Police search crews need to inspect and remove suspect objects in stairwells, buses and flats without sending a person in. They need a remotely driven ground robot with an arm and a gripper.

It drives out of a van on a light folding ramp, climbs stairs and works in rain and mud. It must also draw a bag straight out from under a seat, where the arm has no headroom. The operator works by camera, over radio or a cable with an 8-pin M12 plug. One button on the machine must stop all motion. A raised arm must then stay up, and the operator must still have a picture.

Power comes from the crews' existing pack: 24 V, 17 Ah, 280 x 130 x 56 mm, 3.4 kg. They change it outdoors, without tools.

The maker is a small precision machine shop with two fitters. Moulds and special tools for the whole robot may cost 15,000 euros.

| Target | Value |
|---|---|
| Yearly volume | 60 |
| Works cost | up to 45,000 euros |
| Mass, ready to drive | up to 100 kg (ramp) |
| Width | up to 500 mm (bus aisle) |
| Length, arm parked | up to 1,700 mm |
| Height, arm parked | up to 1,000 mm |
| Stairs | 35 degrees, 180 mm risers |
| Speed on the level | at least 3 km/h |
| Payload in the gripper | 5 kg |
| Reach ahead from the arm's turning axis, loaded | at least 1.4 m |
| Reach to the side, loaded | at least 0.9 m |
| Straight draw of the hand, arm kept low | at least 250 mm |
| Gripper opening | at least 100 mm |

---

## What stairs and load ask for

A 35 degree stair with 180 mm risers has its step edges 180 / sin 35 = 314 mm apart. Each track's ground run must be longer than that, or it drops between edges. At the 100 kg limit the climb takes 100 x 9.81 x sin 35 = 563 N.

The payload weighs 49 N. At full stretch, the arm matters as much as the load: I estimate 14 kg beyond the shoulder, still to be weighed.

## Layout choices

| Question | Chosen | Rejected |
|---|---|---|
| Ground contact | Four swinging tracks (flippers) | Fixed tracks as well: 420 + 2 x 60 = 540 mm, too wide. Wheels: they drop into every step |
| Flipper reduction | Worm, 50:1 | Strain wave sets: four more costly reducers per robot |
| Reach | Telescopic upper arm | Two fixed 0.6 m links reach 1.4 m, but a 250 mm draw swings the elbow out by 367 mm |
| Arm joints | Hollow strain wave cartridges | Solid-shaft gear motors: the cable loops outside and snags |
| Battery | Own box on the deck | In the hull: every change opens the seal over the electronics |

The flippers are also outriggers. Lying flat, their belts touch the ground 666 mm ahead of the robot's centre; the turret stands 240 mm ahead of it. With the flippers raised, support ends near the front axle, at 200 mm. Full reach then tips the robot: load and arm give 5 x 1.66 + 14 x 0.92 = 21 kg m, against 66 x 0.2 = 13 kg m for the rest. The controller must therefore limit reach by stance.

## Four corners, one drive

The ground run is 347 mm long. The belt has 55 cleats at 28.3 mm, the pitch of the wheel's 24 lug pockets on the cord line.

The wheel shaft runs inside the hollow flipper shaft, so track and flipper turn independently and both motors stay in the dry hull. A quarter of 100 kg acts 68 mm outside the flipper shaft's outer bearing. With 45.5 mm between bearings, that one carries 245 x 113.5 / 45.5 = 611 N, which is light for a 45 x 68 x 12.

A fall onto a flipper could break its worm wheel. The wheel therefore sits between two steel cones pressed with 7500 N, which slip at 2 x 0.1 x 7500 x 0.04 / sin 18 = 194 N m.

## An arm that pulls straight

From shoulder to grip point the arm measures 565 + 555 + 208 = 1,328 mm, and a 290 mm stroke brings it to 1,618 mm. A 60 x 4 mm square tube slides in a 70 x 3 mm one on sixteen acetal pads.

Fully out, the pad rows are only 125 mm apart. Their 0.05 mm play a side then lets the hand move by about 0.1 x 1,125 / 125 = 0.9 mm either way. That is acceptable under camera control.

The gripper's screw pulls with 1500 N. Each finger gets at least 750 x 20 / 90 = 167 N at its tip pad, before pin friction. Holding 5 kg takes a pad friction of 49 / (2 x 167) = 0.15, which dry rubber exceeds; wet and muddy loads are to be tried.

## Each axis: need against supply

| Axis | Need | Supply |
|---|---|---|
| Track, each | 563 x 0.108 / 4 = 15.2 N m | 10.5 x 85 / 43 = 20.8 N m |
| Flipper, each | 245 x 0.466 = 114 N m, standing on four tips at 100 kg | 110 rated, 165 peak |
| Turret | Holds a 200 N m arm on a tilt of up to 23 degrees | 80 N m |
| Shoulder | 49 x 1.618 = 79 N m, plus the arm | 200 N m; reducer 216 average |
| Telescope | 19 x 9.81 = 186 N upright; level and stretched, pad friction, to be tested | 700 N |
| Elbow | 49 x 0.763 = 37 N m, plus forearm | 70 N m |
| Forearm roll, wrist | 49 x 0.208 = 10 N m, plus hand | 20 N m |
| Hand roll | 5 kg held 200 mm off axis: 9.8 N m | 10 N m |

Five joints share one cartridge design in three sizes: 32 at the shoulder, 25 at turret and elbow, 17 at forearm roll and wrist. Each has a crossed roller bearing for the tilting load, a frameless motor, a brake and a cable tube on its axis.

## Making sixty a year

The tooling money buys one press mould, for the belt: cleats, lugs and cords must be one piece. It also buys a hob of the worm's size for the worm wheels. The other pieces are cut, bent, turned, milled or printed.

| Pieces | Material | Process and what it asks |
|---|---|---|
| Side plates, deck | 6061 | Laser; the side plates are then milled, with wide pocket radii |
| Belly pan, deck box, lid, turret hood | 5052 | Laser and fold; open corners, sealed |
| Corner housing, elbow, palm | 6061 | Milled from block in few set-ups |
| Flipper arm and beam | 7075 | Laser outline, milled seats |
| Shafts, worm, track gears | 42CrMo4 | Turned, cut or hobbed; track gear teeth, worm thread and needle race hardened |
| Worm wheel | Bronze | Turned, plunge-hobbed |
| Joint housings, hubs | 6061, 7075 | Turned, drilled |
| Telescope tubes | 6061 | Sawn stock; spigots have 0.3 mm play for its scatter |
| Idler discs, pads | Acetal | Turned |
| Arm covers, gear cases | PA12 | Powder printed, no draft |
| Belt | Natural rubber on aramid | Press moulded |
| Seals, battery cradle | Foam | Laser-cut flat |

Motors, reducers, bearings, brakes, controllers, radio, cameras and screws are bought.

## Power, cables and the stop

The climb takes 563 N x 0.96 m/s = 540 W, or 23 A before losses, behind a 60 A fuse. The button drops a contactor that feeds all motors. Brakes close on tracks, flippers, arm joints, telescope and hand roll; the gripper's fine screw locks itself. The 12 V supply branches off ahead of the contactor, so radio and the hull and turret cameras stay alive. The hand camera goes dark.

A 6.5 mm cable runs through the hollow joints to the elbow, and a 5 mm one beyond. Inside the telescope, eleven coils take up the stroke.

## Assembly and service

Each corner is built on the bench and bolted to its side plate. The belly pan joins the sides, and the deck closes the hull. Flippers and belts follow, then the battery box, and last the arm from turret to hand, with its cable threaded as it grows. The tip axle moves back 25 mm, which frees a belt for changing. Four draw latches open the battery box.

A corner drive comes out only with its side plate. I accept that for a stiff, sealed hull.

## Check against the brief

| Target | Verdict |
|---|---|
| 60 a year | Not shown: two fitters have 2 x 52 / 60 = 1.7 fitter-weeks per robot, before holidays. Assembly and machining hours must be worked out. One mould and one special hob help |
| Cost, tooling | Not costed: quotes and shop hours must be summed against 45,000 and 15,000 euros before release; the worm drives, shared cartridge and printed covers serve them |
| Mass | To be weighed; estimated at 80 to 90 kg |
| Width | Met: 420 mm over the hub caps |
| Length | Met: 1,530 mm with the flippers level |
| Height | Met: 870 mm with the rear flippers pressed down. The operator can raise it on all four flipper tips to about 1,165 mm, and must lower it again where headroom is short |
| Stairs | Span met, 347 against 314 mm. Track torque met if all four pull evenly; two alone need 30.4 N m each, above the rated 20.8 but under the peak of 40, so motor heating on long flights must be worked out; flippers' hold on two tips missed, as their limiters slip too early; grip and balance to be tested |
| Speed | Met: 85 rpm gives 3.5 km/h |
| 5 kg at 1.4 m ahead | Reach met, 1.62 m; shoulder torque to be tested with the real arm mass |
| 5 kg at 0.9 m aside | To be tested; the controller allows 1.1 m, as full reach would tip it |
| Straight draw | Stroke met, 290 mm. The upper arm cannot dip below level, about 500 mm up, so the forearm must reach down under the seat: to be tested |
| Gripper opening | Met: 129 mm at the tips |
| Pack and 8-pin M12 plug fit; pack change without tools | Met in size: the box is 330 x 174 x 60 mm inside, and the socket is an 8-pin M12. Latches and plug poles need no tools, but the crews must confirm the pack's poles |
| Stop, arm held, picture | Provided; to be tested |
| Rain and mud | Seals provided; leak test to be done. Open: rain that enters during a pack change can run into the hull through the leads' 17 mm bush. A sealed gland must replace it, and isn't in the model yet |

Weak spots, the first three still open:
- At 100 kg the flippers lift slightly above their rated torque. How often the motors can do so without overheating must be calculated.
- On a 35 degree stair a fully loaded, stretched arm can ask 200 x sin 35 = 115 N m of the turret, above its rated 80, so the arm must be drawn in before it turns. The controller has to enforce this.
- At full stretch the shoulder has 121 N m left for the arm itself. That is 14 kg centred 0.88 m out, so there is little in hand. If the arm proves heavier, it must be lightened or its loaded reach cut, though not below 1.4 m.
- The parked arm lies over the right tracks, so the right flippers stand upright only once it has moved aside.

## Limiters that slip under the robot's own weight

If two tips alone carried 100 kg and the 5 kg load on a step edge, with the flippers level, 105 x 9.81 / 2 x 0.485 = 250 N m would slip the limiters, and on a stair the robot could come down on someone. Before release the cones must be pressed until each greased limiter is measured to slip clearly above that, which takes 7500 x 250 / 194 = 9,665 N if the friction is 0.1 as assumed. At three quarters of its travel the disc spring gives about 10,500 N, or 194 x 10,500 / 7500 = 272 N m. That is only 9% above the load, and a friction of 0.09 would use it up, so the need is missed. A stronger spring, for which the nut has only 1.3 mm of room behind it, or a smaller cone angle has to be worked out. So has what the worm wheel's teeth bear: they carry 250 / 0.05 = 5000 N in this stance, and a fall will then load them harder. This change is not yet in the model, which still has the cones pressed with 7500 N.

design.py (build123d, millimetres) builds the pieces and their assembly, and ends with product, the parts list, where each made piece names the folder of its shop programs. Its other words: bodies: what moves as one, the first standing still; joins: how the copies of a body hold; joints: a tree, each at 0 in the pose drawn; stops: copies that meet at the end of a range; loops: pins that close a linkage; couples: gears, screws, belts and cables; cables: drawn only; order: each copy with the way it comes from, and how far; show: about six seconds of the product at work; yearly: how many are made in a year; spec: the ratings, loads, sizes and flows of such a product; drives: what moves each axis; tools: tool points with their payload. Part 1 of 5:

FILE: design.py
"""Four-flipper tracked robot with a seven-axis telescopic arm and a two-finger gripper."""

import math
from bisect import bisect
from collections import defaultdict
from contextlib import contextmanager
from dataclasses import dataclass
from functools import cache
from itertools import accumulate

from build123d import *


# ---------------------------------------------------------------- Standard sizes
PITCH = {2: 0.4, 3: 0.5, 4: 0.7, 5: 0.8, 6: 1, 8: 1.25}  # ISO 261, coarse
CLEARANCE = {2: 2.4, 3: 3.4, 4: 4.5, 5: 5.5, 6: 6.6, 8: 9}  # ISO 273, medium
COUNTERBORE = {2: 4.4, 3: 6, 4: 7.5, 5: 9.5, 6: 11, 8: 14}
CAP_HEAD = {2: (3.8, 1.5), 3: (5.5, 2.5), 4: (7, 3), 5: (8.5, 4), 6: (10, 5), 8: (13, 6)}  # ISO 4762: diameter, key
HEAD_KEY = {3: 2, 4: 2.5, 5: 3, 6: 4, 8: 5}  # ISO 7380 and ISO 10642
SLIP = 0.03  # taken off a spigot that slips into its bore
EASY = 0.1  # the same on a wide seat, and on one that must slide under load
TIGHT = 0.02  # added to a shaft that is pressed in
GLUE_GAP = 0.05  # on the diameter of a bonded seat
DOWEL_L = {3: 10, 4: 10, 5: 12, 6: 16}  # ISO 8734
BEARINGS = {"6001": (12, 28, 8), "6801": (12, 21, 5), "6803": (17, 26, 5), "6804": (20, 32, 7), "6807": (35, 47, 7),
            "7201": (12, 32, 10), "6909": (45, 68, 12), "3805": (25, 37, 10)}  # bore, outside, width
NEEDLE_BEARING_BORE = 25  # shaft diameter, inside the needles
NEEDLE_BEARING_OD = 32  # outside diameter, once pressed in
NEEDLE_BEARING_L = 20  # width
NEEDLE_BEARING_NEEDLE = 2.5  # needle diameter
NEEDLE_BEARING_N = 26  # needles
NEEDLE_BEARING_WALL = 1.0  # cup wall
RETAINER = (3.2, 9, 0.8)  # ISO 7093 M3: four of these washers hold a bearing's outer ring in its seat
SOCKET = (9, 7, 3)  # keyed socket on a bought box
HOME_SWITCH, HOME_MAGNET = (5, 25), (4, 3)  # diameter, length

# ---------------------------------------------------------------- Running gear
# Hull frame: x to the rear, z up, origin midway between the axles.
# Corner frame: on an axle, z outward from the side plate's inner face, y up.
WHEELBASE = 400
TRACK_WIDTH = 400
HULL_HALF = 112  # between the centre plane and a side plate
FRONT_FLIPPER_ANGLE, REAR_FLIPPER_ANGLE = 15, -38  # of the tips, above the hull's line
FLIPPER_RANGE = (-90, 90)
ARM_ASIDE = {"elbow": -45, "shoulder": -60, "turret": 180}  # before a right flipper stands upright
TIP = (485, 0)  # idler axles, from the flipper's pivot
MIDDLE = (152, -96)
RUN = math.dist(TIP, MIDDLE)  # the belt's ground run
RUN_ANGLE = math.degrees(math.atan2(TIP[1] - MIDDLE[1], TIP[0] - MIDDLE[0]))
WHEEL_R, IDLER_R = 104, 66
BELT_W, BELT_T, CORD_DEPTH = 60, 6, 4  # on the cord line, belt and wheel have one pitch
CORD_W, CORD_T, CORD_EAR = 56, 1, 8
CLEATS = 55
CLEAT_H, CLEAT_FOOT, CLEAT_TOP = 8, 13, 9
LUG_H, LUG_FOOT, LUG_TOP, LUG_W = 7, 11, 6, 16  # drive lugs inside the belt
BELT_Z = TRACK_WIDTH / 2 - HULL_HALF - BELT_W / 2  # the belt's middle
WHEEL_GAP = 10  # from the belt's middle to the rims on each side of the lugs
RIM_W, RIM_BORE = 18, 182
SPOKES, SPOKE_W, SPOKE_ROOT = 18, 5, 48
WHEEL_TEETH = 24
WHEEL_SEAT_D, WHEEL_SEAT_Z = 22, (40, 91)
HUB_CAP_D, HUB_CAP_T = 86, 7
RIM_PCD = 190
IDLER_WEB, IDLER_HOLES, IDLER_HOLE_D, IDLER_PCD = 7, 5, 24, 76
BEAM_T, SPACER_T, ARM_T, SCRAPER_T = 12.7, 25.4, 9.53, 2.28
BEARING_WEB = 2.7  # between the two bearings of an idler axle
ARM_Z = BELT_Z - BEAM_T / 2 - SPACER_T - ARM_T  # the flipper arm's inner face
ARM_PILOT, ARM_PCD = 55, 72
BEAM_BOLTS, SPOT_FACE = [(150, 2), (205, 14)], 2
BEAM_DOWELS, BEAM_DOWEL = [(168, 0), (230, -4)], (6, 40)  # through arm, spacer and beam
KNOB_AT, KNOB_D, KNOB_H, KNOB_STUD = (250, -10), 28, 14, 47
SCRAPER_SCREWS = [(122, -24), (228, -46)]
BEAM_FOOT = -56.5  # the beam's lower edge, from the line of the idler axles
RAIL_U, RAIL_L, RAIL_T, RAIL_TOP, RAIL_SCREWS = RUN / 2 - 10, 212, 12, -40, (-80, 0, 80)
FORK_V, FORK_H, FORK_SLOT = -19, 42, 13  # the tensioner's fork at the beam's tip
TENSION_BACK, TENSION_ON = 25, 5  # going back, the tip axle gives 48 mm of slack, and the lugs pass over all three rims
FORK_END, LAP_SCREW, TONGUE_END = RUN - 50, RUN - 74, RUN - 90  # the lap screws stand clear of the tip wheel
FORK_STEP, FORK_ROOT = TONGUE_END - TENSION_BACK - 2, TONGUE_END - TENSION_BACK - 5
LAP_SPREAD, JACK_L, JACK_THREAD = 14, 40, 16

# ---------------------------------------------------------------- Corner drive: all of it lies in the hull
HOUSING_HALF, HOUSING_FOOT, HOUSING_DEPTH, WORM_ROOM = 57, -83, 50, 108
HOUSING_PILOT, HOUSING_POSTS = 90, (50, 33)
COVER_T, POST_L, MOTOR_PLATE_T = 4.5, 21, 9.53
POST_D, POST_SEAT = 10, 2  # the posts sit in bored seats, and so centre the motor plate on the shafts
COVER_Z = -HOUSING_DEPTH - COVER_T
MOTOR_PLATE_Z = COVER_Z - POST_L - MOTOR_PLATE_T  # its face toward the gears
OUTER_BEARING_Z, INNER_BEARING_Z, NEEDLE_Z, FLIPPER_SHAFT_END = -16, -59, -2, -70
# The limiter runs in the worm's grease: 7500 N on two cones slip at 2 x 0.1 x 7500 N x 0.04 m / sin 18 = 194 N m.
LIMITER_D, LIMITER_ANGLE, LIMITER_SEAT, LIMITER_KEY_L = 77, 18, 40, 18
SHIM_T, LIMITER_T, LIMITER_GAP, SPRING_H, NUT_H = 2, 8.5, 1.5, 4.2, 9
WORM_Z = OUTER_BEARING_Z - SHIM_T - LIMITER_T - LIMITER_GAP / 2
NUT_Z = 2 * WORM_Z - OUTER_BEARING_Z + SHIM_T - SPRING_H - NUT_H
WORM_MODULE, WORM_TEETH, WORM_D, WORM_L, WORM_FACE, WORM_PLAY = 2, 50, 22, 36, 13, 0.3
LEAD_ANGLE = math.degrees(math.asin(WORM_MODULE / WORM_D))  # 5.2 degrees: it locks itself
WORM_LEAD = math.pi * WORM_MODULE / math.cos(math.radians(LEAD_ANGLE))
WORM_DROP = (WORM_TEETH * WORM_LEAD / math.pi + WORM_D) / 2
THROAT_R, WORM_WHEEL_R = WORM_D / 2 + WORM_MODULE, WORM_DROP - WORM_D / 2 + 1.5 * WORM_MODULE
WORM_JOURNAL, WORM_FLANGE, WORM_FLANGE_T, WORM_SCREWS = BEARINGS["7201"][0] + TIGHT / 2, 44, 5, 18
TRACK_MODULE, TRACK_TEETH, PINION_TEETH, TRACK_FACE, GEAR_PLAY = 1.5, 85, 43, 12, 0.1
TRACK_CENTRES = TRACK_MODULE * (TRACK_TEETH + PINION_TEETH) / 2
GEAR_Z = MOTOR_PLATE_Z - 3 - TRACK_FACE
TRACK_MOTOR_D, TRACK_MOTOR_L, TRACK_MOTOR_PCD, TRACK_MOTOR_PILOT, TRACK_MOTOR_SHAFT = 76, 74, 60, 40, 14
FLIPPER_MOTOR_D, FLIPPER_MOTOR_L = 42, 130
KEY_W, KEY_SHAFT, KEY_HUB = 6, 3.5, 2.8  # DIN 6885 for shafts of 17 to 22
RETAINER_PCD = 40
CASE_WALL, CASE_GAP, CASE_FLOOR_T, CASE_DOMES = 2, 1.25, 1.21, (16, 12)  # the closed case round each pair of track gears
CASE_Z, CASE_EAR, CASE_WAIST = MOTOR_PLATE_Z - CASE_FLOOR_T, (-52, 52), (66, 34)
READER_SCREWS = [(x, 36, COVER_Z) for x in (-9, 9)]

# ---------------------------------------------------------------- Hull and deck
SIDE_T, DECK_T, BELLY_T, BELLY_BEND = 7.94, 6.35, 2.28, 4
DECK_Z = 76
WALL_TOP, WALL_FOOT = DECK_Z - DECK_T, -86
NOSE, TAIL = -312, 283
HULL_LINE = [(NOSE, WALL_TOP), (NOSE, -42), (NOSE + 44, WALL_FOOT), (TAIL - 14, WALL_FOOT), (TAIL, WALL_FOOT + 14), (TAIL, WALL_TOP)]  # nose and belly
EDGE_Y = HULL_HALF + SIDE_T / 2  # screws into the side plates' edges
DECK_SCREWS = (-300, -170, -20, 130, 271)
BELLY_SCREWS = (-240, -80, 80, 240)
END_SCREWS = (-28, 48)
GAUGE_AT, GAUGE = (-61, 44), (42, 22, 3)
TEST_PORT_AT = (-66, -50)  # the screw low on the left side closes the port for the hull's leak test
STOP_AT, TETHER_AT, TAIL_CAMERA_AT, NOSE_CAMERA_AT = (-92, 26), (0, 14), (-42, 42), (0, 20)  # y, z
SWITCH_AT, SWITCH_DEPTH = (0, 54), 33
CAMERA, LENS_D, CAMERA_SCREWS = (36, 26, 19), 14, 13
BOX_X, BOX_L, BOX_W, BOX_H, BOX_T, MAT_T, LID_RIM = 101, 330, 174, 56, 1.52, 3, 12
BOX_Z = DECK_Z + MAT_T + BOX_T  # the box's floor, inside
BOX_SCREWS, HATCH = (120, 80), (306, 146, 6)  # the service opening under the deck box
LID_PLAY, LID_SEAL_T = 3.3, 4
FOAM_FREE = 1.5  # foam is drawn this much thicker than its gap: a third is squeezed out
LID_Z = BOX_Z + BOX_H + LID_SEAL_T
HANDLE_D, HANDLE_L, HANDLE_H, HANDLE_Y, BOW_BEND = 8, 300, 20, 45, 12
LATCH_Y, LATCH_SCREWS = 45, (10, 24)
TYPE_PLATE, TYPE_PLATE_AT, VENT_AT = (52, 28, 0.91), (131, 33), (-40, -62)
BATTERY, BATTERY_X, LEADS_X, POLES = (280, 130, 56), 14, -140, (-4, 4)
CRADLE_T, LID_PAD, LID_PAD_X, BOX_BUSH_D = 20, (30, 100), 110, 20
LID_GAP = BOX_H + LID_SEAL_T - BATTERY[2]
LOOP_D, LOOP_W, LOOP_H, LOOP_SEAT, LOOP_X, LOOP_PIN = 8, 28, 108, 18, -8, (3, 16)
LOOP_BLOCK = (52, 18, 74)
LOOP_BLOCKS = [(-93, -105), (-36, 101)]
TRAY, TRAY_POSTS, TRAY_POST_L = (112, 170, 2.28), (48, 52), 48  # electronics
TRAY_Z = WALL_FOOT + TRAY_POST_L + TRAY[2]
POWER_BOARD, POWER_POSTS, POWER_POST_L, BOARD_T = (104, 150), (46, 69), 45, 1.6
CONTROLLER, CONTROLLERS = (50, 76, 22), [(-29, 14), (29, 14)]
# Bought boxes: middle x and y, size, and half the distance between the two screws from below
TRAY_UNITS = {"Computer": (0, -24, (80, 84, 32), 30), "Radio modem": (-8, 50, (60, 44, 18), 20), "Inertial sensor": (38, 34, (22, 22, 12), 7)}
COMPUTER_SOCKETS = (-18, 3, 24)
BELLY_UNITS = {"Contactor": (112, 0, (56, 38, 40), 22), "Brake resistor": (0, 0, (90, 40, 18), 38)}
FUSE_AT, FUSE, FUSE_SCREWS = (-145, -52), (60, 24, 22), 15  # across the deck box, beside the battery's poles
UNITS = {**TRAY_UNITS, **BELLY_UNITS, "Main fuse": (*FUSE_AT, FUSE, FUSE_SCREWS)}

# ---------------------------------------------------------------- Joint cartridges: only cap and housing show
# Cartridge frame: z = 0 on the output face, the motor toward -z.
HUB_FLANGE, CLAMP_T, REAR_PLATE_T, BOARD_GAP = 8, 3, 6, 10
BOSS_T, SHAFT_FLAT, SHAFT_END = 3, 0.6, 6  # the flexspline's boss; two flats on each end of a rotor shaft; its end behind the brake
COLLAR_SCREW_Z = -(SHAFT_END + 0.5) / 2
RING_T, RING_GAP = 2, 1.6  # both magnet rings, and from them to the board: 0.7 is left over the readers
SPLINE_SCREWS, CAP_NIP = 12, 0.1  # the cap stands off the housing, and so clamps the crossed roller's split ring


@dataclass(frozen=True)
class JointSize:
    size: int  # of the strain wave set
    ratio: int
    d: float  # over the housing
    roller: tuple  # crossed roller bearing: bore, outside, width
    seal: tuple  # bore, outside, width
    spline: tuple  # circular spline: outside, width, bolt circle, thread
    cup: tuple  # flexspline: pitch diameter, length above the spline, boss, boss bore, bolt circle, thread, screws
    motor: tuple  # outside, stack, length over the windings, stator bore, rotor bore
    bearing: str  # on the rotor shaft
    tube: tuple  # cable tube: bore, outside
    rings: tuple  # magnet rings: the output's outside, the rotor's bore and outside
    cup_pin: tuple  # two dowels through flexspline and clamp disc: circle, diameter
    output: tuple  # pilot, bolt circle, thread, places on the circle
    output_pin: tuple  # two dowels into the link: circle, diameter
    case: tuple  # bolt circle, thread, count, screw length
    brake: tuple  # outside, length, bolt circle, screw length
    board: float
    motor_screw: int

    roller_z = property(lambda j: -HUB_FLANGE - j.roller[2])
    cup_z = property(lambda j: j.roller_z - CLAMP_T)
    spline_z = property(lambda j: j.cup_z - j.cup[1])
    can_z = property(lambda j: j.spline_z - j.spline[1])
    seat_z = property(lambda j: j.can_z - 3)  # where the housing bears on its link
    stack_z = property(lambda j: j.can_z - 8 - (j.motor[2] - j.motor[1]) / 2)
    plate_z = property(lambda j: j.can_z - 10 - j.motor[2])
    brake_z = property(lambda j: j.plate_z - REAR_PLATE_T)
    rim_z = property(lambda j: j.brake_z - 1)
    ring_z = property(lambda j: j.brake_z - j.brake[1])
    board_z = property(lambda j: j.ring_z - BOARD_GAP)
    shaft = property(lambda j: BEARINGS[j.bearing][0])
    brake_plug = property(lambda j: polar(j.brake[2] / 2, 60 if j.size == 17 else 48))
    lead_r = property(lambda j: j.brake[0] / 2 + 2)  # where the motor's leads pass the brake

    def case_screws(self, z):
        return circle_z(self.case[0], self.case[2], z, 180 / self.case[2])

    def spline_screws(self, z):
        return circle_z(self.spline[2], SPLINE_SCREWS, z, 180 / SPLINE_SCREWS)

    def cup_screws(self, z):
        return circle_z(self.cup[4], self.cup[6], z, 180 / self.cup[6])

    def cup_dowels(self, z):
        return circle_z(self.cup_pin[0], 2, z, 720 / self.cup[6])

    def output_screws(self, z):
        """Six screws; of eight places the dowels take two."""
        return [p for p in circle_z(self.output[1], self.output[3], z) if abs(p[0]) > 1]

    def output_dowels(self, z):
        return circle_z(self.output_pin[0], 2, z, 90)

    def brake_screws(self, z):
        return circle_z(self.brake[2], 3, z, 30)

    def board_posts(self, z):
        return circle_z(self.brake[2], 3, z)

    def plug(self, side, rise=1):
        """The driver's bus plugs: in on side -1, out on side 1."""
        return round(0.06 * self.board, 1), side * round(0.338 * self.board, 1), self.board_z - BOARD_T - rise


# The cups' bosses have their catalogue holes: 6 for M5, 8 for M6 and 8 for M8, and two for dowels.
J17 = JointSize(17, 120, 76, (30, 55, 10), (40, 47, 4), (60, 6.5, 54, 3), (43.2, 21.4, 27.2, 11, 19, 5, 6), (46, 12, 20, 32, 22), "6801", (7, 8),
                (19, 21, 29), (21.5, 3), (14, 22, 4, 6), (32, 4), (68, 3, 6, 55), (48, 14, 41, 20), 58, 50)
J25 = JointSize(25, 160, 102, (50, 80, 13), (60, 68, 4), (85, 10, 75, 4), (63.5, 21.8, 40, 20, 30, 6, 8), (60, 18, 27, 43, 33), "6803", (11, 12),
                (23, 25, 35), (34, 4), (24, 42, 5, 8), (42, 5), (92, 4, 6, 60), (66, 14, 58, 20), 76, 65)
J32 = JointSize(32, 160, 128, (70, 100, 13), (80, 90, 4), (110, 14, 100, 5), (81.3, 23.8, 52, 26, 40, 8, 8), (85, 23, 34, 63, 51), "6803", (11, 12),
                (23, 25, 35), (45, 5), (30, 56, 8, 8), (56, 6), (118, 4, 12, 70), (71, 19, 65, 25), 84, 75)
JOINT_SIZES = (J17, J25, J32)

# ---------------------------------------------------------------- Turret and arm
# Link frames: x along the link, y along the shoulder's axis, origin on the link's first joint.
TURRET_X, TURRET_Z, SHOULDER_Z = -240, 202, 86
UPPER_ARM, STROKE, ROLL_X, FOREARM = 565, 290, 150, 555
SHOULDER_ANGLE, ELBOW_ANGLE, WRIST_ANGLE = 27.5, 155, 14.5
TURRET_RANGE, SHOULDER_RANGE, ELBOW_RANGE, ROLL_RANGE, WRIST_RANGE = (-200, 200), (0, 180), (-115, 155), (-180, 180), (-10, 190)
BASE_D, BASE_PILOT, BASE_BORE, BASE_PCD, NECK_D, NECK_BORE, NECK_Z, NECK_SCREW_Z = 124, 98, 93, 113, 118, 108, 130, 6.5
FLOOR_T, FLOOR_X, FLOOR_Y = 12.7, (-128, 100), (-78, 54)
FLOOR_SCREWS = (-108, -30, 80)
HOOD_T, HOOD_BEND, SHEET_T = 1.52, 4, 1.9
HOOD_LINE = [(FLOOR_X[1], 0), (FLOOR_X[1], 153), (-92, 153), (FLOOR_X[0], 66), (FLOOR_X[0], 0)]
HOOD_SCREWS = (-56, 36)
FINGER_WELL, WELL_WALL = (-70, 84, 42), 4  # to x, down to z, half width
TIE_RODS, TIE_ROD_D = [(88, 140), (-116, 58)], 8
TURRET_CAMERA_AT = (0, 36)
SHOULDER_FACE, ARM_Y, ELBOW_FACE = 72, 110, 50  # y of the shoulder's output, the upper arm, and the elbow's output
BRACKET_T, BRACKET_FOOT, BRACKET_SCREWS, BRACKET_DOWELS, BRACKET_DOWEL = 22, 26, (-88, -76, 76, 88), (-45, 45), 6
ROOT_CLOCK, KNUCKLE_CLOCK = 60, 22.5  # how the bolt circles of shoulder and elbow are turned in their links
BRACKET_Y = SHOULDER_FACE + J32.seat_z
MAST_D, MAST_L, WHIP_D, WHIP_L, MAST_Y, MAST_Z = 9, 128, 13, 88, -90, 44
MASTS = (-24, -5, 44)  # the first carries no whip
MAST_BRACKET, MAST_BRACKET_SCREWS = (-32, 52), (8, 30)
TRANSMITTER, TRANSMITTER_AT = (34, 112, 9), (80, 76)
ROOT_X, ROOT_HALF, ROOT_FLANGE = (-64, 38), 41, 9
ROOT_SPIGOT, ELBOW_SPIGOT, SPIGOT_PLAY, SPIGOT_LEAD_IN = 25, 45, 0.3, 1  # the play takes up the scatter of stock tube
ROOT_TOP = 2 * ARM_Y - SHOULDER_FACE
ROOT_COVER_SCREWS = [(x, z) for x in (ROOT_X[0] + 5.5, ROOT_X[1] - 5.5) for z in (-35.5, 35.5)]
OUTER_TUBE, INNER_TUBE, TUBE_R = (70, 3), (60, 4), 6  # side, wall
OUTER_END, INNER_START, LUG_X = 504, 86, 57
ROOT_SCREWS, NUT_SCREW_X, LUG_SCREWS = (50.5, 8.5), 100, (472, 19)  # x, and from the tube's middle
# The guide is set on each arm to 0.05 of play a side: the rear pads by shims, the front ones by set screws in the collar
PAD_D, PAD_T, PAD_STEM, PAD_SHIM, PAD_PLAY = 16, 1.45, (10, 4), 0.5, 0.05
PAD_X, PAD_SPREAD = (78, 493), 16  # two on each face take the twist
COLLAR, COLLAR_L, COLLAR_GAP, PAD_SCREW = 86, 22, 0.2, (12, 10, 1.75)  # the set screw: thread, length, pitch
ACCESS_D, WIPER_NIP = 10, 0.3
BAND_X, BAND_W = (325, 338), 6
CONDUIT, CONDUIT_AT, CONDUIT_X = (8, 9), (ARM_Y - 19.5, 19.5), (33, 396)
HOME_AT, HOME_GAP = (ARM_Y + 19.5, -19.5), 1  # the telescope's home switch
SPINDLE_PLUG = (-22.5, 19)  # on the shoulder's driver, in the cartridge's frame
UNPARKED = {"elbow": -45}  # the fingers are out of their well
SPINDLE_D, SPINDLE_LEAD, SPINDLE_FLANGE, SPINDLE_PCD, SPINDLE_NOSE = 16, 4, 44, 47, 23
SPINDLE_X = ROOT_X[1] + ROOT_SPIGOT
NUT_X, NUT_D, NUT_PCD, NUT_BLOCK_X = SPINDLE_X + SPINDLE_NOSE, 41, 33, (70, 106)
ELBOW_BACK, ELBOW_END, CAP_PCD = 146, 190, 93
KNUCKLE_Y, KNUCKLE_X, KNUCKLE_FLANGE, KNUCKLE_POST = -42, 52, 9, (19.5, 17)
KNUCKLE_SCREWS = ((36, -20), (10, 20))  # x, y: two screws on top close the holes for greasing the cable
SKIRT_GROOVE = (-32, 2, 0.8)  # from the roll cartridge's face, width, depth
SKIRT_D, FOREARM_D, FOREARM_SEAT, FLANGE_T = 90, (88, 72), (80, 66), 7
FOREARM_END = 350
WRIST_FACE, WRIST_ARM_H, WRIST_ARM_Y = -42, 44, (-55, -46.5)
PLUG_X = FOREARM_END + 6 - FOREARM  # the plug's face, from the wrist
BUSH_D, BUSH_AT = 12, -20  # the cable's way through the plug
PLUG_SCREWS = [(y, z) for y in (-5, 13) for z in (-13, 13)]
WRIST_COVER_SCREWS = [(-62, -50.8), (-172, -8)]
COVER_WALL = 2.5
# Wrist cover: x from the wrist, y from and to, z from and to, fullness
WRIST_ROWS = [(PLUG_X, -36, 36, -36, 36, 2), (-180, -44, 35, -37, 37, 2.2), (-155, -62, 24, -40, 40, 2.8), (-130, -77, 3, -42, 42, 3.5), (-102, -82, -24, -41, 41, 4),
              (-80, -82, -40, -40, 40, 4.5), (-50, -82, -43, -38, 38, 5), (-10, -82, -43, -36, 36, 5), (36, -82, -43, -36, 36, 5)]

# ---------------------------------------------------------------- Hand and gripper
# Hand frame: origin at the wrist's centre, the fingers toward -z, opening along y.
HAND_RING_Y = (WRIST_FACE - J17.seat_z, 32)
SHELF_Z, SHELF_X, SHELF_Y = (-65, -52), (-28, 73), -26
WRIST_CAP_L = 56
ROLL_MODULE, ROLL_TEETH, ROLL_PINION_TEETH, ROLL_GEAR_Z = 1.5, 56, 18, (-76, -68)
ROLL_CENTRES = ROLL_MODULE * (ROLL_TEETH + ROLL_PINION_TEETH) / 2
ROLL_MOTOR_D, ROLL_MOTOR_L, ROLL_MOTOR_PCD, ROLL_MOTOR_Z = 32, 96, 26, SHELF_Z[1]
SLIP_RING_SCREWS = [(-23, y, SHELF_Z[1]) for y in (-5.5, 5.5)]
HOOD_BOSSES = [(x, y, z) for x in (SHELF_X[0], SHELF_X[1]) for y, z in ((-14, -58.5), (16, -58.5))]
# Hand hood: z, y from and to, x from and to, fullness
HAND_ROWS = [(-82, -50, 49, -49, 81, 3), (-62, -46, 48, -48, 80, 3.3), (-40, -41, 46, -46, 80, 3.7), (0, -39, 44, -44, 79, 4.5), (36, -38, 42, -42, 78, 4.5), (62, -30, 38, -32, 76, 4)]
HOOD_FLOOR, PALM_WIPER = 5, (92, 1.5)  # the floor shuts the roll gears in, and its wiper runs on the palm
ROLL_HOME, SLIP_RING_Z, LEAD_GROOVE = (30, -14), (-60.5, -41.5), 5.5
PALM_D, PALM_Z, GEAR_FLOOR, PALM_PCD, CHEEK_END, CHEEK_T = 82, -94, -85, 62, -138, 7
GRIP_MODULE, GRIP_TEETH, GRIP_PINION_TEETH, GRIP_GEAR_Z, GRIP_LEAD = 1, 41, 17, (-83, -77), 1
GRIP_CENTRES = GRIP_MODULE * (GRIP_TEETH + GRIP_PINION_TEETH) / 2
GRIP_MOTOR_D, GRIP_MOTOR_L, GRIP_MOTOR_PCD = 22, 48, 17
FINGER_T, FINGER_L, FINGER_PIVOT, FINGER_SWING, LEVER_T, PAD_RUBBER = 18, 100, (31, -128), 36, 7.6, 3
NUT_PIN_Y, PIVOT_PIN, PIVOT_PIN_L, NUT_PIN, NUT_PIN_L, LEVER_H = 11, 6, 30, 4, 16, 12
NUT_RISE = (FINGER_PIVOT[0] - NUT_PIN_Y) * math.tan(math.radians(FINGER_SWING / 2))  # above the pivots when shut
NOTCH_Y, NOTCH_HALF, NOTCH_DEPTH, FINGER_PAD_L = -62, 18, 14, 20  # a V in each finger cages round loads; flat tips take small ones
HAND_CAMERA_X, GRIP_LEAD_AT = -29, (29, -17)
PALM_COVER_END = -146
GRIP_POINT = (0, 0, FINGER_PIVOT[1] + NOTCH_Y - NOTCH_HALF)

# ---------------------------------------------------------------- Cables: only the tether and the aerial leads show
BEND = 3.2  # least radius, in diameters
BUS_D, CORNER_FEED_D, PHASE_D, FLIPPER_CABLE_D = 6, 4.4, 3.5, 7  # 10, 4 and 2.5 mm2; 3 x 1 mm2 with brake and encoder
TRUNK_D, BRANCH_D = 6.5, 5  # 4 x 0.75 and 4 x 0.35 mm2, each with a CAN pair and a micro-coax
SIGNAL_D, LEAD_D, GRIP_LEAD_D, HOME_LEAD_D, TETHER_D, FLAT_T = 4, 3, 2.5, 2, 5, 1.5
COIL_R, COIL_X, COIL_TURNS = 19.5, (417, 492), 11  # it opens to five times its length
COIL_START, COIL_MORE = 180, 90  # degrees about the tube's axis: where the coil begins, and beyond its whole turns
ELBOW_WAY = -(J25.spline[0] + TRUNK_D) / 2 - 0.2  # beside the elbow's motor
TETHER_WAY = [(414, 8, 330), (630, 22, 227), (800, 22, 142), (960, 22, 70), (1120, 22, TETHER_D / 2), (1220, 22, TETHER_D / 2)]
# Plugs of the power board
PLUGS = {"bus plus": (38, 0), "bus minus": (-38, 6), "logic plus": (-44, 44), "turret": (-44, 24), "arm": (-44, -22), "computer": (-44, -42),
         "gauge": (-8, -68), "stop": (44, -22), "coil": (44, 24), "resistor": (44, 44), "switch": (10, 55)}
CORNER_PLUG, PLUG_PEG = (29, 60), (5.3, 4.8)


# ================================================================ Features that many pieces share
X, Y, Z = Vector(1, 0, 0), Vector(0, 1, 0), Vector(0, 0, 1)
BELOW = (Align.CENTER, Align.CENTER, Align.MAX)
ABOVE = (Align.CENTER, Align.CENTER, Align.MIN)
CUT = Mode.SUBTRACT


def polar(r, angle):
    return r * math.cos(math.radians(angle)), r * math.sin(math.radians(angle))


def level(z):
    return Plane.XY.offset(z)


def across(y):
    """Sketch plane (x, z) at y; it extrudes toward -y."""
    return Plane.XZ.offset(-y)


def along(x):
    """Sketch plane (y, z) at x; it extrudes toward +x."""
    return Plane.YZ.offset(x)


def circle_z(pcd, count, z, start=0):
    return [(*polar(pcd / 2, start + 360 * k / count), z) for k in range(count)]


def circle_y(pcd, count, y, start=0):
    return [(a, y, b) for a, b, _ in circle_z(pcd, count, 0, start)]


def circle_x(pcd, count, x, start=0):
    return [(x, a, b) for a, b, _ in circle_z(pcd, count, 0, start)]


def grid(xs, ys, zs):
    return [(x, y, z) for x in xs for y in ys for z in zs]


def both(size, about=0):
    return about - size, about + size


def facing(points, way):
    return [Plane(point, z_dir=way).location for point in points]


def holes(points, way, d, depth):
    """Plain holes from points on a face that looks toward way."""
    with Locations(*facing(points, way)):
        Cylinder(d / 2, depth, align=BELOW, mode=CUT)


def seats(points, way, d, depth, lead_in=0.5):
    """Bores with a lead-in chamfer."""
    holes(points, way, d, depth)
    with Locations(*facing(points, way)):
        Cone(d / 2, d / 2 + lead_in, lead_in, align=BELOW, mode=CUT)


def sockets(points, way):
    with Locations(*facing(points, way)):
        Box(*SOCKET, align=ABOVE)
        with Locations((0, SOCKET[1] / 2, 0)):
            Box(2, 2, SOCKET[2], align=ABOVE)


def tapped(points, way, m, depth, through=False):
    """Tapped holes; a blind one is drilled three pitches deeper than its thread."""
    holes(points, way, m, depth)
    if not through:
        holes(points, way, round(m - PITCH[m], 1), depth + 3 * PITCH[m])


def reamed(points, way, d, depth, play=-TIGHT):
    """Blind seats for dowels; the drill goes 1 mm deeper than the reamer."""
    holes(points, way, d + play, depth)
    holes(points, way, d - 0.2, depth + 1)


def cleared(points, way, m, depth, sunk=0):
    """Clearance holes, counterbored by sunk."""
    holes(points, way, CLEARANCE[m], depth)
    if sunk:
        holes(points, way, COUNTERBORE[m], sunk)


def countersunk(points, way, m, depth):
    holes(points, way, CLEARANCE[m], depth)
    with Locations(*facing(points, way)):
        Cone(m / 2, 1.12 * m, 0.62 * m, align=BELOW, mode=CUT)


def spun(*profile, mode=Mode.ADD):
    """Revolves the corners (r, z) about Z; a third number chamfers that corner."""
    corners = []
    for before, here, after in zip(profile[-1:] + profile[:-1], profile, profile[1:] + profile[:1]):
        at = Vector(here[:2])
        corners += [at + (Vector(p[:2]) - at).normalized() * here[2] for p in (before, after)] if len(here) > 2 else [at]
    revolve(Face(Wire.make_polygon([(c.X, 0, c.Y) for c in corners])), Axis.Z, mode=mode)


def sleeve(bore, outside, z0, z1, edge=0):
    edges = (edge,) if edge else ()
    spun((bore / 2, z0, *edges[:bool(bore)]), (outside / 2, z0, *edges), (outside / 2, z1, *edges), (bore / 2, z1, *edges[:bool(bore)]))


def upward(edges):
    face = Face(Wire(edges))
    return face if face.normal_at().Z > 0 else -face


def outline(*corners):
    """A face through the corners (x, y); a third number rounds that corner."""
    marks, edges = [], []
    for before, here, after in zip(corners[-1:] + corners[:-1], corners, corners[1:] + corners[:1]):
        at = Vector(here[:2])
        if len(here) == 2:
            marks.append([at])
            continue
        back, on = ((Vector(p[:2]) - at).normalized() for p in (before, after))
        half = math.acos(back.dot(on)) / 2
        reach = here[2] / math.tan(half)
        marks.append([at + back * reach, at + (back + on).normalized() * (here[2] / math.sin(half) - here[2]), at + on * reach])
    for mark, following in zip(marks, marks[1:] + marks[:1]):
        if len(mark) == 3:
            edges.append(Edge.make_three_point_arc(*mark))
        if (following[0] - mark[-1]).length > 1e-6:
            edges.append(Edge.make_line(mark[-1], following[0]))
    return upward(edges)


def wraps(circles):
    """For circles (x, y, r) in anticlockwise order: the angles between which a taut band lies on each."""
    leaves = [math.degrees(math.atan2(b[1] - a[1], b[0] - a[0]) - math.acos((a[2] - b[2]) / math.dist(a[:2], b[:2])))
              for a, b in zip(circles, circles[1:] + circles[:1])]
    return [(on, on + (off - on) % 360) for on, off in zip(leaves[-1:] + leaves[:-1], leaves)]


def band(*circles):
    """The face inside a taut band round the circles."""
    arcs = [[Vector(x, y) + Vector(polar(r, a)) for a in (on, (on + off) / 2, off)] for (x, y, r), (on, off) in zip(circles, wraps(circles))]
    return upward([edge for arc, following in zip(arcs, arcs[1:] + arcs[:1])
                   for edge in (Edge.make_three_point_arc(*arc), Edge.make_line(arc[2], following[0]))])


def folded(inside, thickness, radius):
    """Section of a sheet whose inner face follows the points anticlockwise."""
    points = [Vector(p) for p in inside]
    outs = [(b - a).normalized().rotate(Axis.Z, -90) for a, b in zip(points, points[1:])]
    shifts = [outs[0], *((a + b) / (1 + a.dot(b)) for a, b in zip(outs, outs[1:])), outs[-1]]
    outside = [tuple(p + s * thickness)[:2] for p, s in zip(points, shifts)]
    rounded = lambda row, r: [row[0], *((*p, r) for p in row[1:-1]), row[-1]]
    return outline(*rounded(outside, radius + thickness), *rounded(inside, radius)[::-1])


def gear_outline(module, teeth, backlash, helix=0, shift=0):
    """Involute teeth of 20 degrees, the first one on +X; shift is in modules."""
    pitch_r = module * teeth / 2 / math.cos(math.radians(helix))
    pressure = math.atan(math.tan(math.radians(20)) / math.cos(math.radians(helix)))
    base, root, tip = pitch_r * math.cos(pressure), pitch_r + (shift - 1.25) * module, pitch_r + (shift + 1) * module
    thick = math.pi / 2 + 2 * shift * math.tan(math.radians(20))
    involute = lambda angle: math.tan(angle) - angle
    half = lambda r: math.degrees(thick / teeth - backlash / 2 / pitch_r + involute(pressure) - involute(math.acos(min(base / r, 1))))
    foot, edges = max(base, root), []
    flank = (foot, (foot + tip) / 2, tip)
    for k in range(teeth):
        mid, step = 360 * k / teeth, 360 / teeth
        edges += [Edge.make_three_point_arc(*(polar(r, mid + side * half(r)) for r in flank)) for side in (-1, 1)]
        edges.append(Edge.make_three_point_arc(*(polar(tip, mid + side * half(tip)) for side in (-1, 0, 1))))
        edges.append(Edge.make_three_point_arc(*(polar(root, mid + a) for a in (half(foot), step / 2, step - half(foot)))))
        if foot > root:
            edges += [Edge.make_line(*(polar(r, mid + side * half(foot)) for r in (root, foot))) for side in (-1, 1)]
    return upward(edges)


def keyway(bore, width, depth, z0, z1):
    """DIN 6885 keyway in a hub, on +X."""
    with Locations((0, 0, z0)):
        Box(bore / 2 + depth, width, z1 - z0, align=(Align.MIN, Align.CENTER, Align.MIN), mode=CUT)


# ================================================================ Standard parts
def hex_socket(key, top, depth):
    with BuildSketch(level(top)) as socket:
        RegularPolygon(key / 2, 6, major_radius=False)
    extrude(socket.sketch, amount=-depth, mode=CUT)


@cache
def make_cap_screw(m, length):
    head, key = CAP_HEAD[m]
    with BuildPart() as screw:
        spun((0, -length), (m / 2, -length, 0.12 * m), (m / 2, 0), (head / 2, 0), (head / 2, m, 0.1 * m), (0, m))
        hex_socket(key, m, 0.55 * m)
    return screw.part


@cache
def make_button_screw(m, length):
    with BuildPart() as screw:
        spun((0, -length), (m / 2, -length, 0.12 * m), (m / 2, 0), (0.95 * m, 0), (0.95 * m, 0.08 * m), (0.8 * m, 0.33 * m), (0.48 * m, 0.55 * m), (0, 0.55 * m))
        hex_socket(HEAD_KEY[m], 0.55 * m, 0.35 * m)
    return screw.part


@cache
def make_countersunk_screw(m, length):
    with BuildPart() as screw:
        spun((0, -length), (m / 2, -length, 0.1 * m), (m / 2, -0.62 * m), (1.12 * m, 0), (0, 0))
        hex_socket(HEAD_KEY[m], 0, 0.44 * m)
    return screw.part


@cache
def make_set_screw(m, length):
    with BuildPart() as screw:
        spun((0, -length), (m / 2, -length, 0.16 * m), (m / 2, 0, 0.08 * m), (0, 0))
        hex_socket(m / 2, 0, 0.4 * m)
    return screw.part


@cache
def make_ring(bore, outside, height):
    """A washer, shim, spacer, bush, lining or magnet ring."""
    with BuildPart() as ring:
        sleeve(bore, outside, 0, height)
    return ring.part


@cache
def make_standoff(m, length, stud=0):
    """Hexagon standoff, tapped at both ends or with a stud below."""
    with BuildPart() as standoff:
        with BuildSketch():
            RegularPolygon(CAP_HEAD[m][0] / 2, 6, major_radius=False)
        extrude(amount=length)
        holes([(0, 0, length)], Z, m, 2.5 * m)
        if stud:
            Cylinder(m / 2, stud, align=BELOW)
        else:
            holes([(0, 0, 0)], -Z, m, 2.5 * m)
    return standoff.part


@cache
def make_bearing_inner(number):
    bore, outside, width = BEARINGS[number]
    with BuildPart() as ring:
        sleeve(bore, bore + 0.32 * (outside - bore), 0, width, 0.2)
    return ring.part


@cache
def make_bearing_outer(number):
    """The outer ring with its balls and seals."""
    bore, outside, width = BEARINGS[number]
    gap, race = (bore + 0.32 * (outside - bore)) / 2 + 0.25, outside / 2 - 0.16 * (outside - bore)
    with BuildPart() as ring:
        spun((gap, 0.3), (race, 0.3), (race, 0), (outside / 2, 0, 0.3), (outside / 2, width, 0.3), (race, width), (race, width - 0.3), (gap, width - 0.3))
    return ring.part


@cache
def make_lip_seal(bore, outside, width):
    r, room = bore / 2, (outside - bore) / 2
    with BuildPart() as seal:
        spun((r + 0.3 * room, 0), (r + room, 0, 0.3), (r + room, width, 0.3), (r + 0.75 * room, width), (r + 0.72 * room, 0.3 * width),
             (r + 0.45 * room, 0.3 * width), (r + 0.4 * room, 0.95 * width), (r + 0.2 * room, 0.95 * width), (r, 0.72 * width))
    return seal.part


@cache
def make_cable_bush(hole, panel):
    """Its flange lies under the panel, and its barb over the face z = 0."""
    r, bore = hole / 2 - 0.05, hole / 2 - 1.4
    with BuildPart() as bush:
        spun((bore, 2), (r - 0.6, 2), (r + 0.4, 0.1), (r, 0.1), (r, -panel), (r + 0.9, -panel), (r + 0.9, -panel - 1.5), (bore, -panel - 1.5, 0.5))
    return bush.part


@cache
def make_key(width, length):
    """DIN 6885 A, lying along Z with its back on x = 0."""
    with BuildPart() as key:
        with BuildSketch(along(0)):
            SlotOverall(length, width, rotation=90)
        extrude(amount=width)
    return key.part


@cache
def make_needle_bearing_cup():
    with BuildPart() as cup:
        Cylinder(NEEDLE_BEARING_OD / 2, NEEDLE_BEARING_L)
        fillet(cup.edges().filter_by(GeomType.CIRCLE), 0.8 * NEEDLE_BEARING_WALL)  # drawn and rolled over
        Cylinder(NEEDLE_BEARING_OD / 2 - NEEDLE_BEARING_WALL, NEEDLE_BEARING_L - 2 * NEEDLE_BEARING_WALL, mode=Mode.SUBTRACT)
        Cylinder(NEEDLE_BEARING_BORE / 2 + 0.2 * NEEDLE_BEARING_NEEDLE, NEEDLE_BEARING_L, mode=Mode.SUBTRACT)  # the lips keep the cage in
    return Pos(0, 0, NEEDLE_BEARING_L / 2) * cup.part


@cache
def make_needle_bearing_needles():
    middle, room = (NEEDLE_BEARING_BORE + NEEDLE_BEARING_NEEDLE) / 2, NEEDLE_BEARING_L - 2 * NEEDLE_BEARING_WALL
    with BuildPart() as needles:
        Cylinder(middle + 0.25 * NEEDLE_BEARING_NEEDLE, room - 0.2)  # the cage
        Cylinder(middle - 0.2 * NEEDLE_BEARING_NEEDLE, room, mode=Mode.SUBTRACT)
        with PolarLocations(middle, NEEDLE_BEARING_N):
            Cylinder(NEEDLE_BEARING_NEEDLE / 2 - 0.01, room - 0.4 * NEEDLE_BEARING_NEEDLE - 0.6)
    return Pos(0, 0, NEEDLE_BEARING_L / 2) * needles.part


# ================================================================ Flipper
def on_run(u, v, *more):
    """A place u along the ground run from the middle axle and v above it."""
    (c, s) = polar(1, RUN_ANGLE)
    return (MIDDLE[0] + u * c - v * s, MIDDLE[1] + u * s + v * c, *more)


RUN_FRAME = Location((*MIDDLE, 0), RUN_ANGLE)
RAIL_SPOTS = [on_run(RAIL_U + u, (BEAM_FOOT + RAIL_TOP) / 2) for u in RAIL_SCREWS]
LAP_SPOTS = [on_run(LAP_SCREW, v) for v in both(LAP_SPREAD, FORK_V)]


def wheels(grown):
    return (0, 0, WHEEL_R + grown), (*MIDDLE, IDLER_R + grown), (*TIP, IDLER_R + grown)


@cache
def belt_stations():
    """Place and outward direction of each cleat, evenly spaced on the cord line, the first behind the drive wheel."""
    circles = wheels(CORD_DEPTH)
    angles, lengths = wraps(circles), []
    for a, b, (on, off) in zip(circles, circles[1:] + circles[:1], angles):
        lengths += [math.radians(off - on) * a[2], math.sqrt(math.dist(a[:2], b[:2]) ** 2 - (a[2] - b[2]) ** 2)]
    ends, stations = [0, *accumulate(lengths)], []
    for k in range(CLEATS):
        s = (math.radians((180 - angles[0][0]) % 360) * circles[0][2] + k * ends[-1] / CLEATS) % ends[-1]
        part = bisect(ends, s) - 1
        (x, y, r), (on, off), past = circles[part // 2], angles[part // 2], s - ends[part]
        angle, straight = (off, past) if part % 2 else (on + math.degrees(past / r), 0)
        stations.append(Location((x, y, 0), angle) * Pos(r - CORD_DEPTH, straight))
    return stations


@cache
def make_belt_cords():
    """The endless band of aramid cords that the belt is moulded round."""
    with BuildPart() as cords:
        with BuildSketch() as line:
            add(band(*wheels(CORD_DEPTH + CORD_T / 2)))
            add(band(*wheels(CORD_DEPTH - CORD_T / 2)), mode=CUT)
        extrude(amount=CORD_W / 2, both=True)
        with BuildSketch():
            with Locations(*belt_stations()[::5]):
                Rectangle(2 * BELT_T, CORD_EAR)
            add(line.sketch, mode=Mode.INTERSECT)
        extrude(amount=BELT_W / 2, both=True)
    return cords.part


@cache
def make_belt():
    cords = make_belt_cords()
    with BuildPart() as belt:
        with BuildSketch():
            add(band(*wheels(BELT_T)))
            add(band(*wheels(0)), mode=CUT)
            with Locations(*belt_stations()):
                add(outline((BELT_T - 1, -CLEAT_FOOT / 2), (BELT_T + CLEAT_H, -CLEAT_TOP / 2), (BELT_T + CLEAT_H, CLEAT_TOP / 2), (BELT_T - 1, CLEAT_FOOT / 2)))
        extrude(amount=BELT_W / 2, both=True)
        with BuildSketch():
            with Locations(*belt_stations()):
                add(outline((1, -LUG_FOOT / 2), (1, LUG_FOOT / 2), (-LUG_H, LUG_TOP / 2), (-LUG_H, -LUG_TOP / 2)))
        extrude(amount=LUG_W / 2, both=True)
        add(cords, mode=CUT)
    return belt.part


@cache
def make_drive_wheel():
    (back, seat), rim, face = WHEEL_SEAT_Z, BELT_Z - WHEEL_GAP, BELT_Z + WHEEL_GAP + RIM_W
    web, nose, bore = BELT_Z + 18, seat + 3, WHEEL_SEAT_D / 2
    with BuildPart() as wheel:
        spun((bore, back, 0.5), (18, back, 0.5), (18, web), (RIM_BORE / 2, web), (RIM_BORE / 2, rim), (WHEEL_R, rim), (WHEEL_R, face, 1),
             (RIM_BORE / 2 - 1, face), (RIM_BORE / 2 - 2, face + 1), (SPOKE_ROOT - 2, nose), (HUB_CAP_D / 2, nose), (HUB_CAP_D / 2, seat), (bore, seat, 0.5))
        half = 180 / SPOKES
        side = lambda r, sign: (*polar(r, sign * (half - math.degrees(SPOKE_W / 2 / r))), 4.2)
        with BuildSketch(level(web)):  # windows between the spokes
            with PolarLocations(0, SPOKES):
                add(outline(side(SPOKE_ROOT, -1), side(RIM_BORE / 2 - 2, -1), side(RIM_BORE / 2 - 2, 1), side(SPOKE_ROOT, 1)))
        extrude(amount=nose - web, mode=CUT)
        with BuildSketch(level(rim)):  # pockets for the belt's lugs
            with PolarLocations(WHEEL_R, WHEEL_TEETH):
                add(outline((2, -8.5), (2, 8.5), (-LUG_H - 2, 5.2, 4.2), (-LUG_H - 2, -5.2, 4.2)))
        extrude(amount=2 * WHEEL_GAP, mode=CUT)
        tapped(circle_z(RIM_PCD, 6, rim, 180 / WHEEL_TEETH), -Z, 4, 10)
        keyway(WHEEL_SEAT_D, KEY_W, KEY_HUB, back, seat)
    return wheel.part


@cache
def make_inner_rim():
    with BuildPart() as rim:
        spun((RIM_BORE / 2 - 3, -RIM_W, 0.5), (WHEEL_R, -RIM_W, 1), (WHEEL_R, 0), (RIM_BORE / 2 - 0.05, 0), (RIM_BORE / 2 - 0.05, 3, 0.5), (RIM_BORE / 2 - 3, 3))
        cleared(circle_z(RIM_PCD, 6, -RIM_W, 180 / WHEEL_TEETH), -Z, 4, RIM_W, sunk=6)
    return rim.part


@cache
def make_hub_cap():
    with BuildPart() as cap:
        spun((0, 0), (HUB_CAP_D / 2 - 0.05, 0, 0.5), (HUB_CAP_D / 2 - 0.05, 4), (HUB_CAP_D / 2 - 10, HUB_CAP_T), (0, HUB_CAP_T))
        countersunk([(0, 0, HUB_CAP_T)], Z, 8, HUB_CAP_T)
    return cap.part


@cache
def make_idler_disc():
    """Its origin is in the belt's middle."""
    bore, _, width = BEARINGS["6001"]
    boss, web, face = BEARING_WEB / 2 + width, WHEEL_GAP + IDLER_WEB, WHEEL_GAP + RIM_W
    with BuildPart() as disc:
        spun((bore / 2, boss), (8.4, boss), (8.4, WHEEL_GAP), (IDLER_R, WHEEL_GAP, 1.5), (IDLER_R, face, 1), (IDLER_R - 7, face), (IDLER_R - 11, web), (bore / 2, web))
        holes(circle_z(IDLER_PCD, IDLER_HOLES, web), Z, IDLER_HOLE_D, IDLER_WEB)
    return disc.part


@cache
def make_idler_axle():
    r, end = BEARINGS["6001"][0] / 2, WHEEL_GAP + IDLER_WEB - 0.2
    with BuildPart() as axle:
        spun((0, -end), (r, -end, 0.5), (r, -BEARING_WEB / 2), (r + 1.5, -BEARING_WEB / 2), (r + 1.5, BEARING_WEB / 2), (r, BEARING_WEB / 2), (r, end, 0.5), (0, end))
        for way in (Z, -Z):
            tapped([way * end], way, 6, 12)
    return axle.part


def idler_seat(x, y):
    """Two bearing seats, one from each face, with a web between them."""
    for way in (Z, -Z):
        seats([(x, y, way.Z * BEAM_T / 2)], way, BEARINGS["6001"][1] - TIGHT, (BEAM_T - BEARING_WEB) / 2)
    holes([(x, y, BEAM_T / 2)], Z, 24, BEAM_T)


@cache
def make_flipper_beam():
    top, bottom = FORK_V + FORK_H / 2, FORK_V - FORK_H / 2
    with BuildPart() as beam:
        with BuildSketch():
            add(outline((WHEEL_R + 8, 34, 12), (WHEEL_R + 8, -75, 20), on_run(-14, -26, 16), on_run(50, BEAM_FOOT, 20), on_run(FORK_END - 22, BEAM_FOOT, 6),
                        on_run(FORK_END, bottom, 3), on_run(FORK_END, top, 3), on_run(190, top, 70), (272, -2, 40), (256, 34, 14)))
            with Locations(RUN_FRAME * Pos((FORK_ROOT + RUN) / 2, FORK_V)):
                RectangleRounded(RUN - FORK_ROOT, FORK_SLOT, 3.5, mode=CUT)
            with Locations(RUN_FRAME * Pos(TONGUE_END - 4, FORK_V)):  # room for a spanner on the jack screw
                RectangleRounded(22, 26, 4, mode=CUT)
            with Locations(RUN_FRAME * Pos(FORK_ROOT - JACK_THREAD - 14, FORK_V)):  # and for its tip
                RectangleRounded(28, FORK_SLOT, 3.5, mode=CUT)
            add(outline((135, -68, 8), (200, -66, 8), (196, -28, 8), (135, -28, 8)), mode=CUT)  # window behind the scraper
        extrude(amount=BEAM_T / 2, both=True)
        with BuildSketch():  # half lap for the tension block
            with Locations(RUN_FRAME * Pos(FORK_STEP, bottom - 0.5)):
                RectangleRounded(100, 80, 7.5, align=Align.MIN)
        extrude(amount=BEAM_T / 2, mode=CUT)
        idler_seat(*MIDDLE)
        cleared([(*p, BEAM_T / 2) for p in (*BEAM_BOLTS, KNOB_AT)], Z, 8, BEAM_T)
        holes([(*p, BEAM_T / 2) for p in BEAM_DOWELS], Z, BEAM_DOWEL[0] + SLIP, BEAM_T)
        for way in (Z, -Z):  # either face may lie outward
            holes([(*p, way.Z * BEAM_T / 2) for p in BEAM_BOLTS], way, COUNTERBORE[8], SPOT_FACE)
        tapped([(*p, BEAM_T / 2) for p in RAIL_SPOTS + SCRAPER_SCREWS], Z, 4, BEAM_T, through=True)
        tapped([(*p, 0) for p in LAP_SPOTS], Z, 5, BEAM_T / 2, through=True)
        tapped([on_run(FORK_ROOT, FORK_V, 0)], Vector(polar(1, RUN_ANGLE)), 6, JACK_THREAD, through=True)
    return beam.part


@cache
def make_tension_block():
    """Its origin is on the tip axle, with X along the ground run."""
    tail, neck, key = TONGUE_END - RUN, FORK_END - RUN + TENSION_BACK + 2, FORK_SLOT - 0.2
    top, bottom = FORK_V + FORK_H / 2, FORK_V - FORK_H / 2
    with BuildPart() as block:
        with BuildSketch():
            add(outline((tail, bottom, 6), (-8, bottom, 12), (21, -12, 16), (21, 21, 20), (-21, 21, 14), (-26, top, 6), (tail, top, 3)))
        extrude(amount=BEAM_T / 2, both=True)
        with BuildSketch():  # half lap on each side of the key
            with Locations(*[(neck - 50, v) for v in both(key / 2 + 30, FORK_V)]):
                RectangleRounded(100, 60, 4.2)
        extrude(amount=-BEAM_T / 2, mode=CUT)
        with BuildSketch():
            with Locations(*[(LAP_SCREW - RUN + (TENSION_BACK - TENSION_ON) / 2, v) for v in both(LAP_SPREAD, FORK_V)]):
                SlotCenterToCenter(TENSION_BACK + TENSION_ON, CLEARANCE[5])
        extrude(amount=BEAM_T / 2, mode=CUT)
        idler_seat(0, 0)
    return block.part


@cache
def make_jack_screw():
    with BuildPart() as screw:  # ISO 4017 M6
        spun((0, -JACK_L), (3, -JACK_L, 0.6), (3, 0), (0, 0))
        with BuildSketch():
            RegularPolygon(5, 6, major_radius=False)
        extrude(amount=4)
    return screw.part

@cache
def make_slide_rail():
    """Backs the ground run on a step's edge. X along the run, Y up from the axles' line, z = 0 on the beam."""
    sole = 0.3 - IDLER_R
    with BuildPart() as rail:
        with BuildSketch():
            add(outline((-RAIL_L / 2 - 14, sole, 1), (RAIL_L / 2 + 14, sole, 1), (RAIL_L / 2 - 4, RAIL_TOP, 3), (4 - RAIL_L / 2, RAIL_TOP, 3)))
        extrude(amount=RAIL_T)
        with Locations((0, BEAM_FOOT, 0)):  # room for the lugs
            Box(2 * RAIL_L, 20, WHEEL_GAP - BEAM_T / 2, align=(Align.CENTER, Align.MAX, Align.MIN), mode=CUT)
        cleared([(u, (BEAM_FOOT + RAIL_TOP) / 2, RAIL_T) for u in RAIL_SCREWS], Z, 4, RAIL_T, sunk=5.5)
    return rail.part


@cache
def make_scraper_plate():
    with BuildPart() as plate:
        with BuildSketch():
            add(outline((114, -14, 4), (114, -72, 6), (205, -72, 10), (222, -58, 6), (256, -66, 1.5), (232, -20, 3), (215, -28, 6), (178, -26, 10), (168, -14, 4)))
        extrude(amount=SCRAPER_T / 2, both=True)
        cleared([(*p, SCRAPER_T / 2) for p in SCRAPER_SCREWS], Z, 4, SCRAPER_T)
    return plate.part


@cache
def make_flipper_spacer():
    with BuildPart() as spacer:
        with BuildSketch():
            add(band((*BEAM_BOLTS[0], 12), (*KNOB_AT, 12), (*BEAM_BOLTS[1], 12)))
        extrude(amount=SPACER_T / 2, both=True)
        cleared([(*p, SPACER_T / 2) for p in (*BEAM_BOLTS, KNOB_AT)], Z, 8, SPACER_T)
        holes([(*p, SPACER_T / 2) for p in BEAM_DOWELS], Z, BEAM_DOWEL[0] - TIGHT, SPACER_T)
    return spacer.part


@cache
def make_flipper_arm():
    with BuildPart() as arm:
        with BuildSketch():
            add(band((0, 0, 54), (185, -48, 22), (*KNOB_AT, 20), (*BEAM_BOLTS[1], 20)))
            add(band((68, -8, 22), (112, -14, 18)), mode=CUT)
        extrude(amount=ARM_T / 2, both=True)
        holes([(0, 0, ARM_T / 2)], Z, ARM_PILOT, ARM_T)
        cleared(circle_z(ARM_PCD, 6, ARM_T / 2), Z, 6, ARM_T)
        tapped([(*p, ARM_T / 2) for p in (*BEAM_BOLTS, KNOB_AT)], Z, 8, ARM_T, through=True)
        holes([(*p, ARM_T / 2) for p in BEAM_DOWELS], Z, BEAM_DOWEL[0] + SLIP, ARM_T)
    return arm.part


@cache
def make_flipper_knob():
    with BuildPart() as knob:
        spun((0, -KNOB_STUD), (4, -KNOB_STUD, 0.8), (4, 0), (KNOB_D / 2 - 4, 0), (KNOB_D / 2, 4), (KNOB_D / 2, KNOB_H, 2.5), (0, KNOB_H))
        with PolarLocations(KNOB_D / 2 + 1, 12):
            Cylinder(2, KNOB_H, align=ABOVE, mode=CUT)
    return knob.part


# ================================================================ Corner drive
def posts(z):
    return grid(both(HOUSING_POSTS[0]), both(HOUSING_POSTS[1]), [z])


def worm_screws(x):
    return grid([x], both(WORM_SCREWS, -WORM_DROP), both(WORM_SCREWS, WORM_Z))


def housing_outline(foot):
    shoulder = HOUSING_HALF - HOUSING_POSTS[0]
    return band((0, 0.01, HOUSING_HALF), (-HOUSING_POSTS[0], HOUSING_POSTS[1], shoulder), (2 - HOUSING_HALF, foot + 2, 2),
                (HOUSING_HALF - 2, foot + 2, 2), (*HOUSING_POSTS, shoulder))


@cache
def make_corner_housing():
    seat = (BEARINGS["6909"][1] - TIGHT) / 2
    with BuildPart() as housing:
        with BuildSketch():
            add(housing_outline(HOUSING_FOOT))
        extrude(amount=-HOUSING_DEPTH)
        spun((0, 0), (HOUSING_PILOT / 2 - SLIP / 2, 0), (HOUSING_PILOT / 2 - SLIP / 2, 6, 0.5), (0, 6))
        spun((0, 6), (33, 6), (32.5, 5.5), (32.5, -2), (31, -2), (31, -4), (seat, -4), (seat, OUTER_BEARING_Z + 0.5), (seat + 0.5, OUTER_BEARING_Z),
             (seat + 4, OUTER_BEARING_Z), (seat + 4, -4), (WORM_ROOM / 2, -4), (WORM_ROOM / 2, -HOUSING_DEPTH), (0, -HOUSING_DEPTH), mode=CUT)
        for way in (X, -X):
            seats([(way.X * HOUSING_HALF, -WORM_DROP, WORM_Z)], way, BEARINGS["7201"][1], HOUSING_HALF)
        tapped(posts(0), Z, 6, 12)
        tapped(posts(-HOUSING_DEPTH), -Z, 5, 14)
        for way in (X, -X):
            tapped(worm_screws(way.X * HOUSING_HALF), way, 4, 9)
    return housing.part


@cache
def make_corner_cover():
    seat, boss = (BEARINGS["6807"][1] - TIGHT) / 2, INNER_BEARING_Z - 2
    with BuildPart() as cover:
        with BuildSketch(level(COVER_Z)):
            add(band((0, 0.01, HOUSING_HALF), *((x * HOUSING_POSTS[0], y * HOUSING_POSTS[1], 7.01) for x, y in ((-1, 1), (-1, -1))),
                     (0, -0.01, HOUSING_HALF), *((HOUSING_POSTS[0], y * HOUSING_POSTS[1], 7.01) for y in (-1, 1))))
        extrude(amount=COVER_T)
        sleeve(WORM_ROOM - 8, WORM_ROOM - EASY, -HOUSING_DEPTH, 2 - HOUSING_DEPTH)
        sleeve(0, 56, boss, COVER_Z)
        spun((0, boss), (seat - 2, boss), (seat - 2, INNER_BEARING_Z), (seat, INNER_BEARING_Z), (seat, -51.5), (seat + 0.5, -51), (31, -51), (31, -40), (0, -40), mode=CUT)
        cleared(posts(COVER_Z), -Z, 5, COVER_T)
        holes(posts(COVER_Z), -Z, POST_D, POST_SEAT)
        tapped(READER_SCREWS, -Z, 3, COVER_T, through=True)
    return cover.part


@cache
def make_corner_post():
    with BuildPart() as post:
        spun((CLEARANCE[5] / 2, -POST_SEAT), ((POST_D - SLIP) / 2, -POST_SEAT, 0.4), ((POST_D - SLIP) / 2, POST_L + POST_SEAT, 0.4), (CLEARANCE[5] / 2, POST_L + POST_SEAT))
    return post.part


def case_screws(z):
    return [(x, side * y, z) for x, y in (CASE_EAR, CASE_WAIST) for side in (-1, 1)]
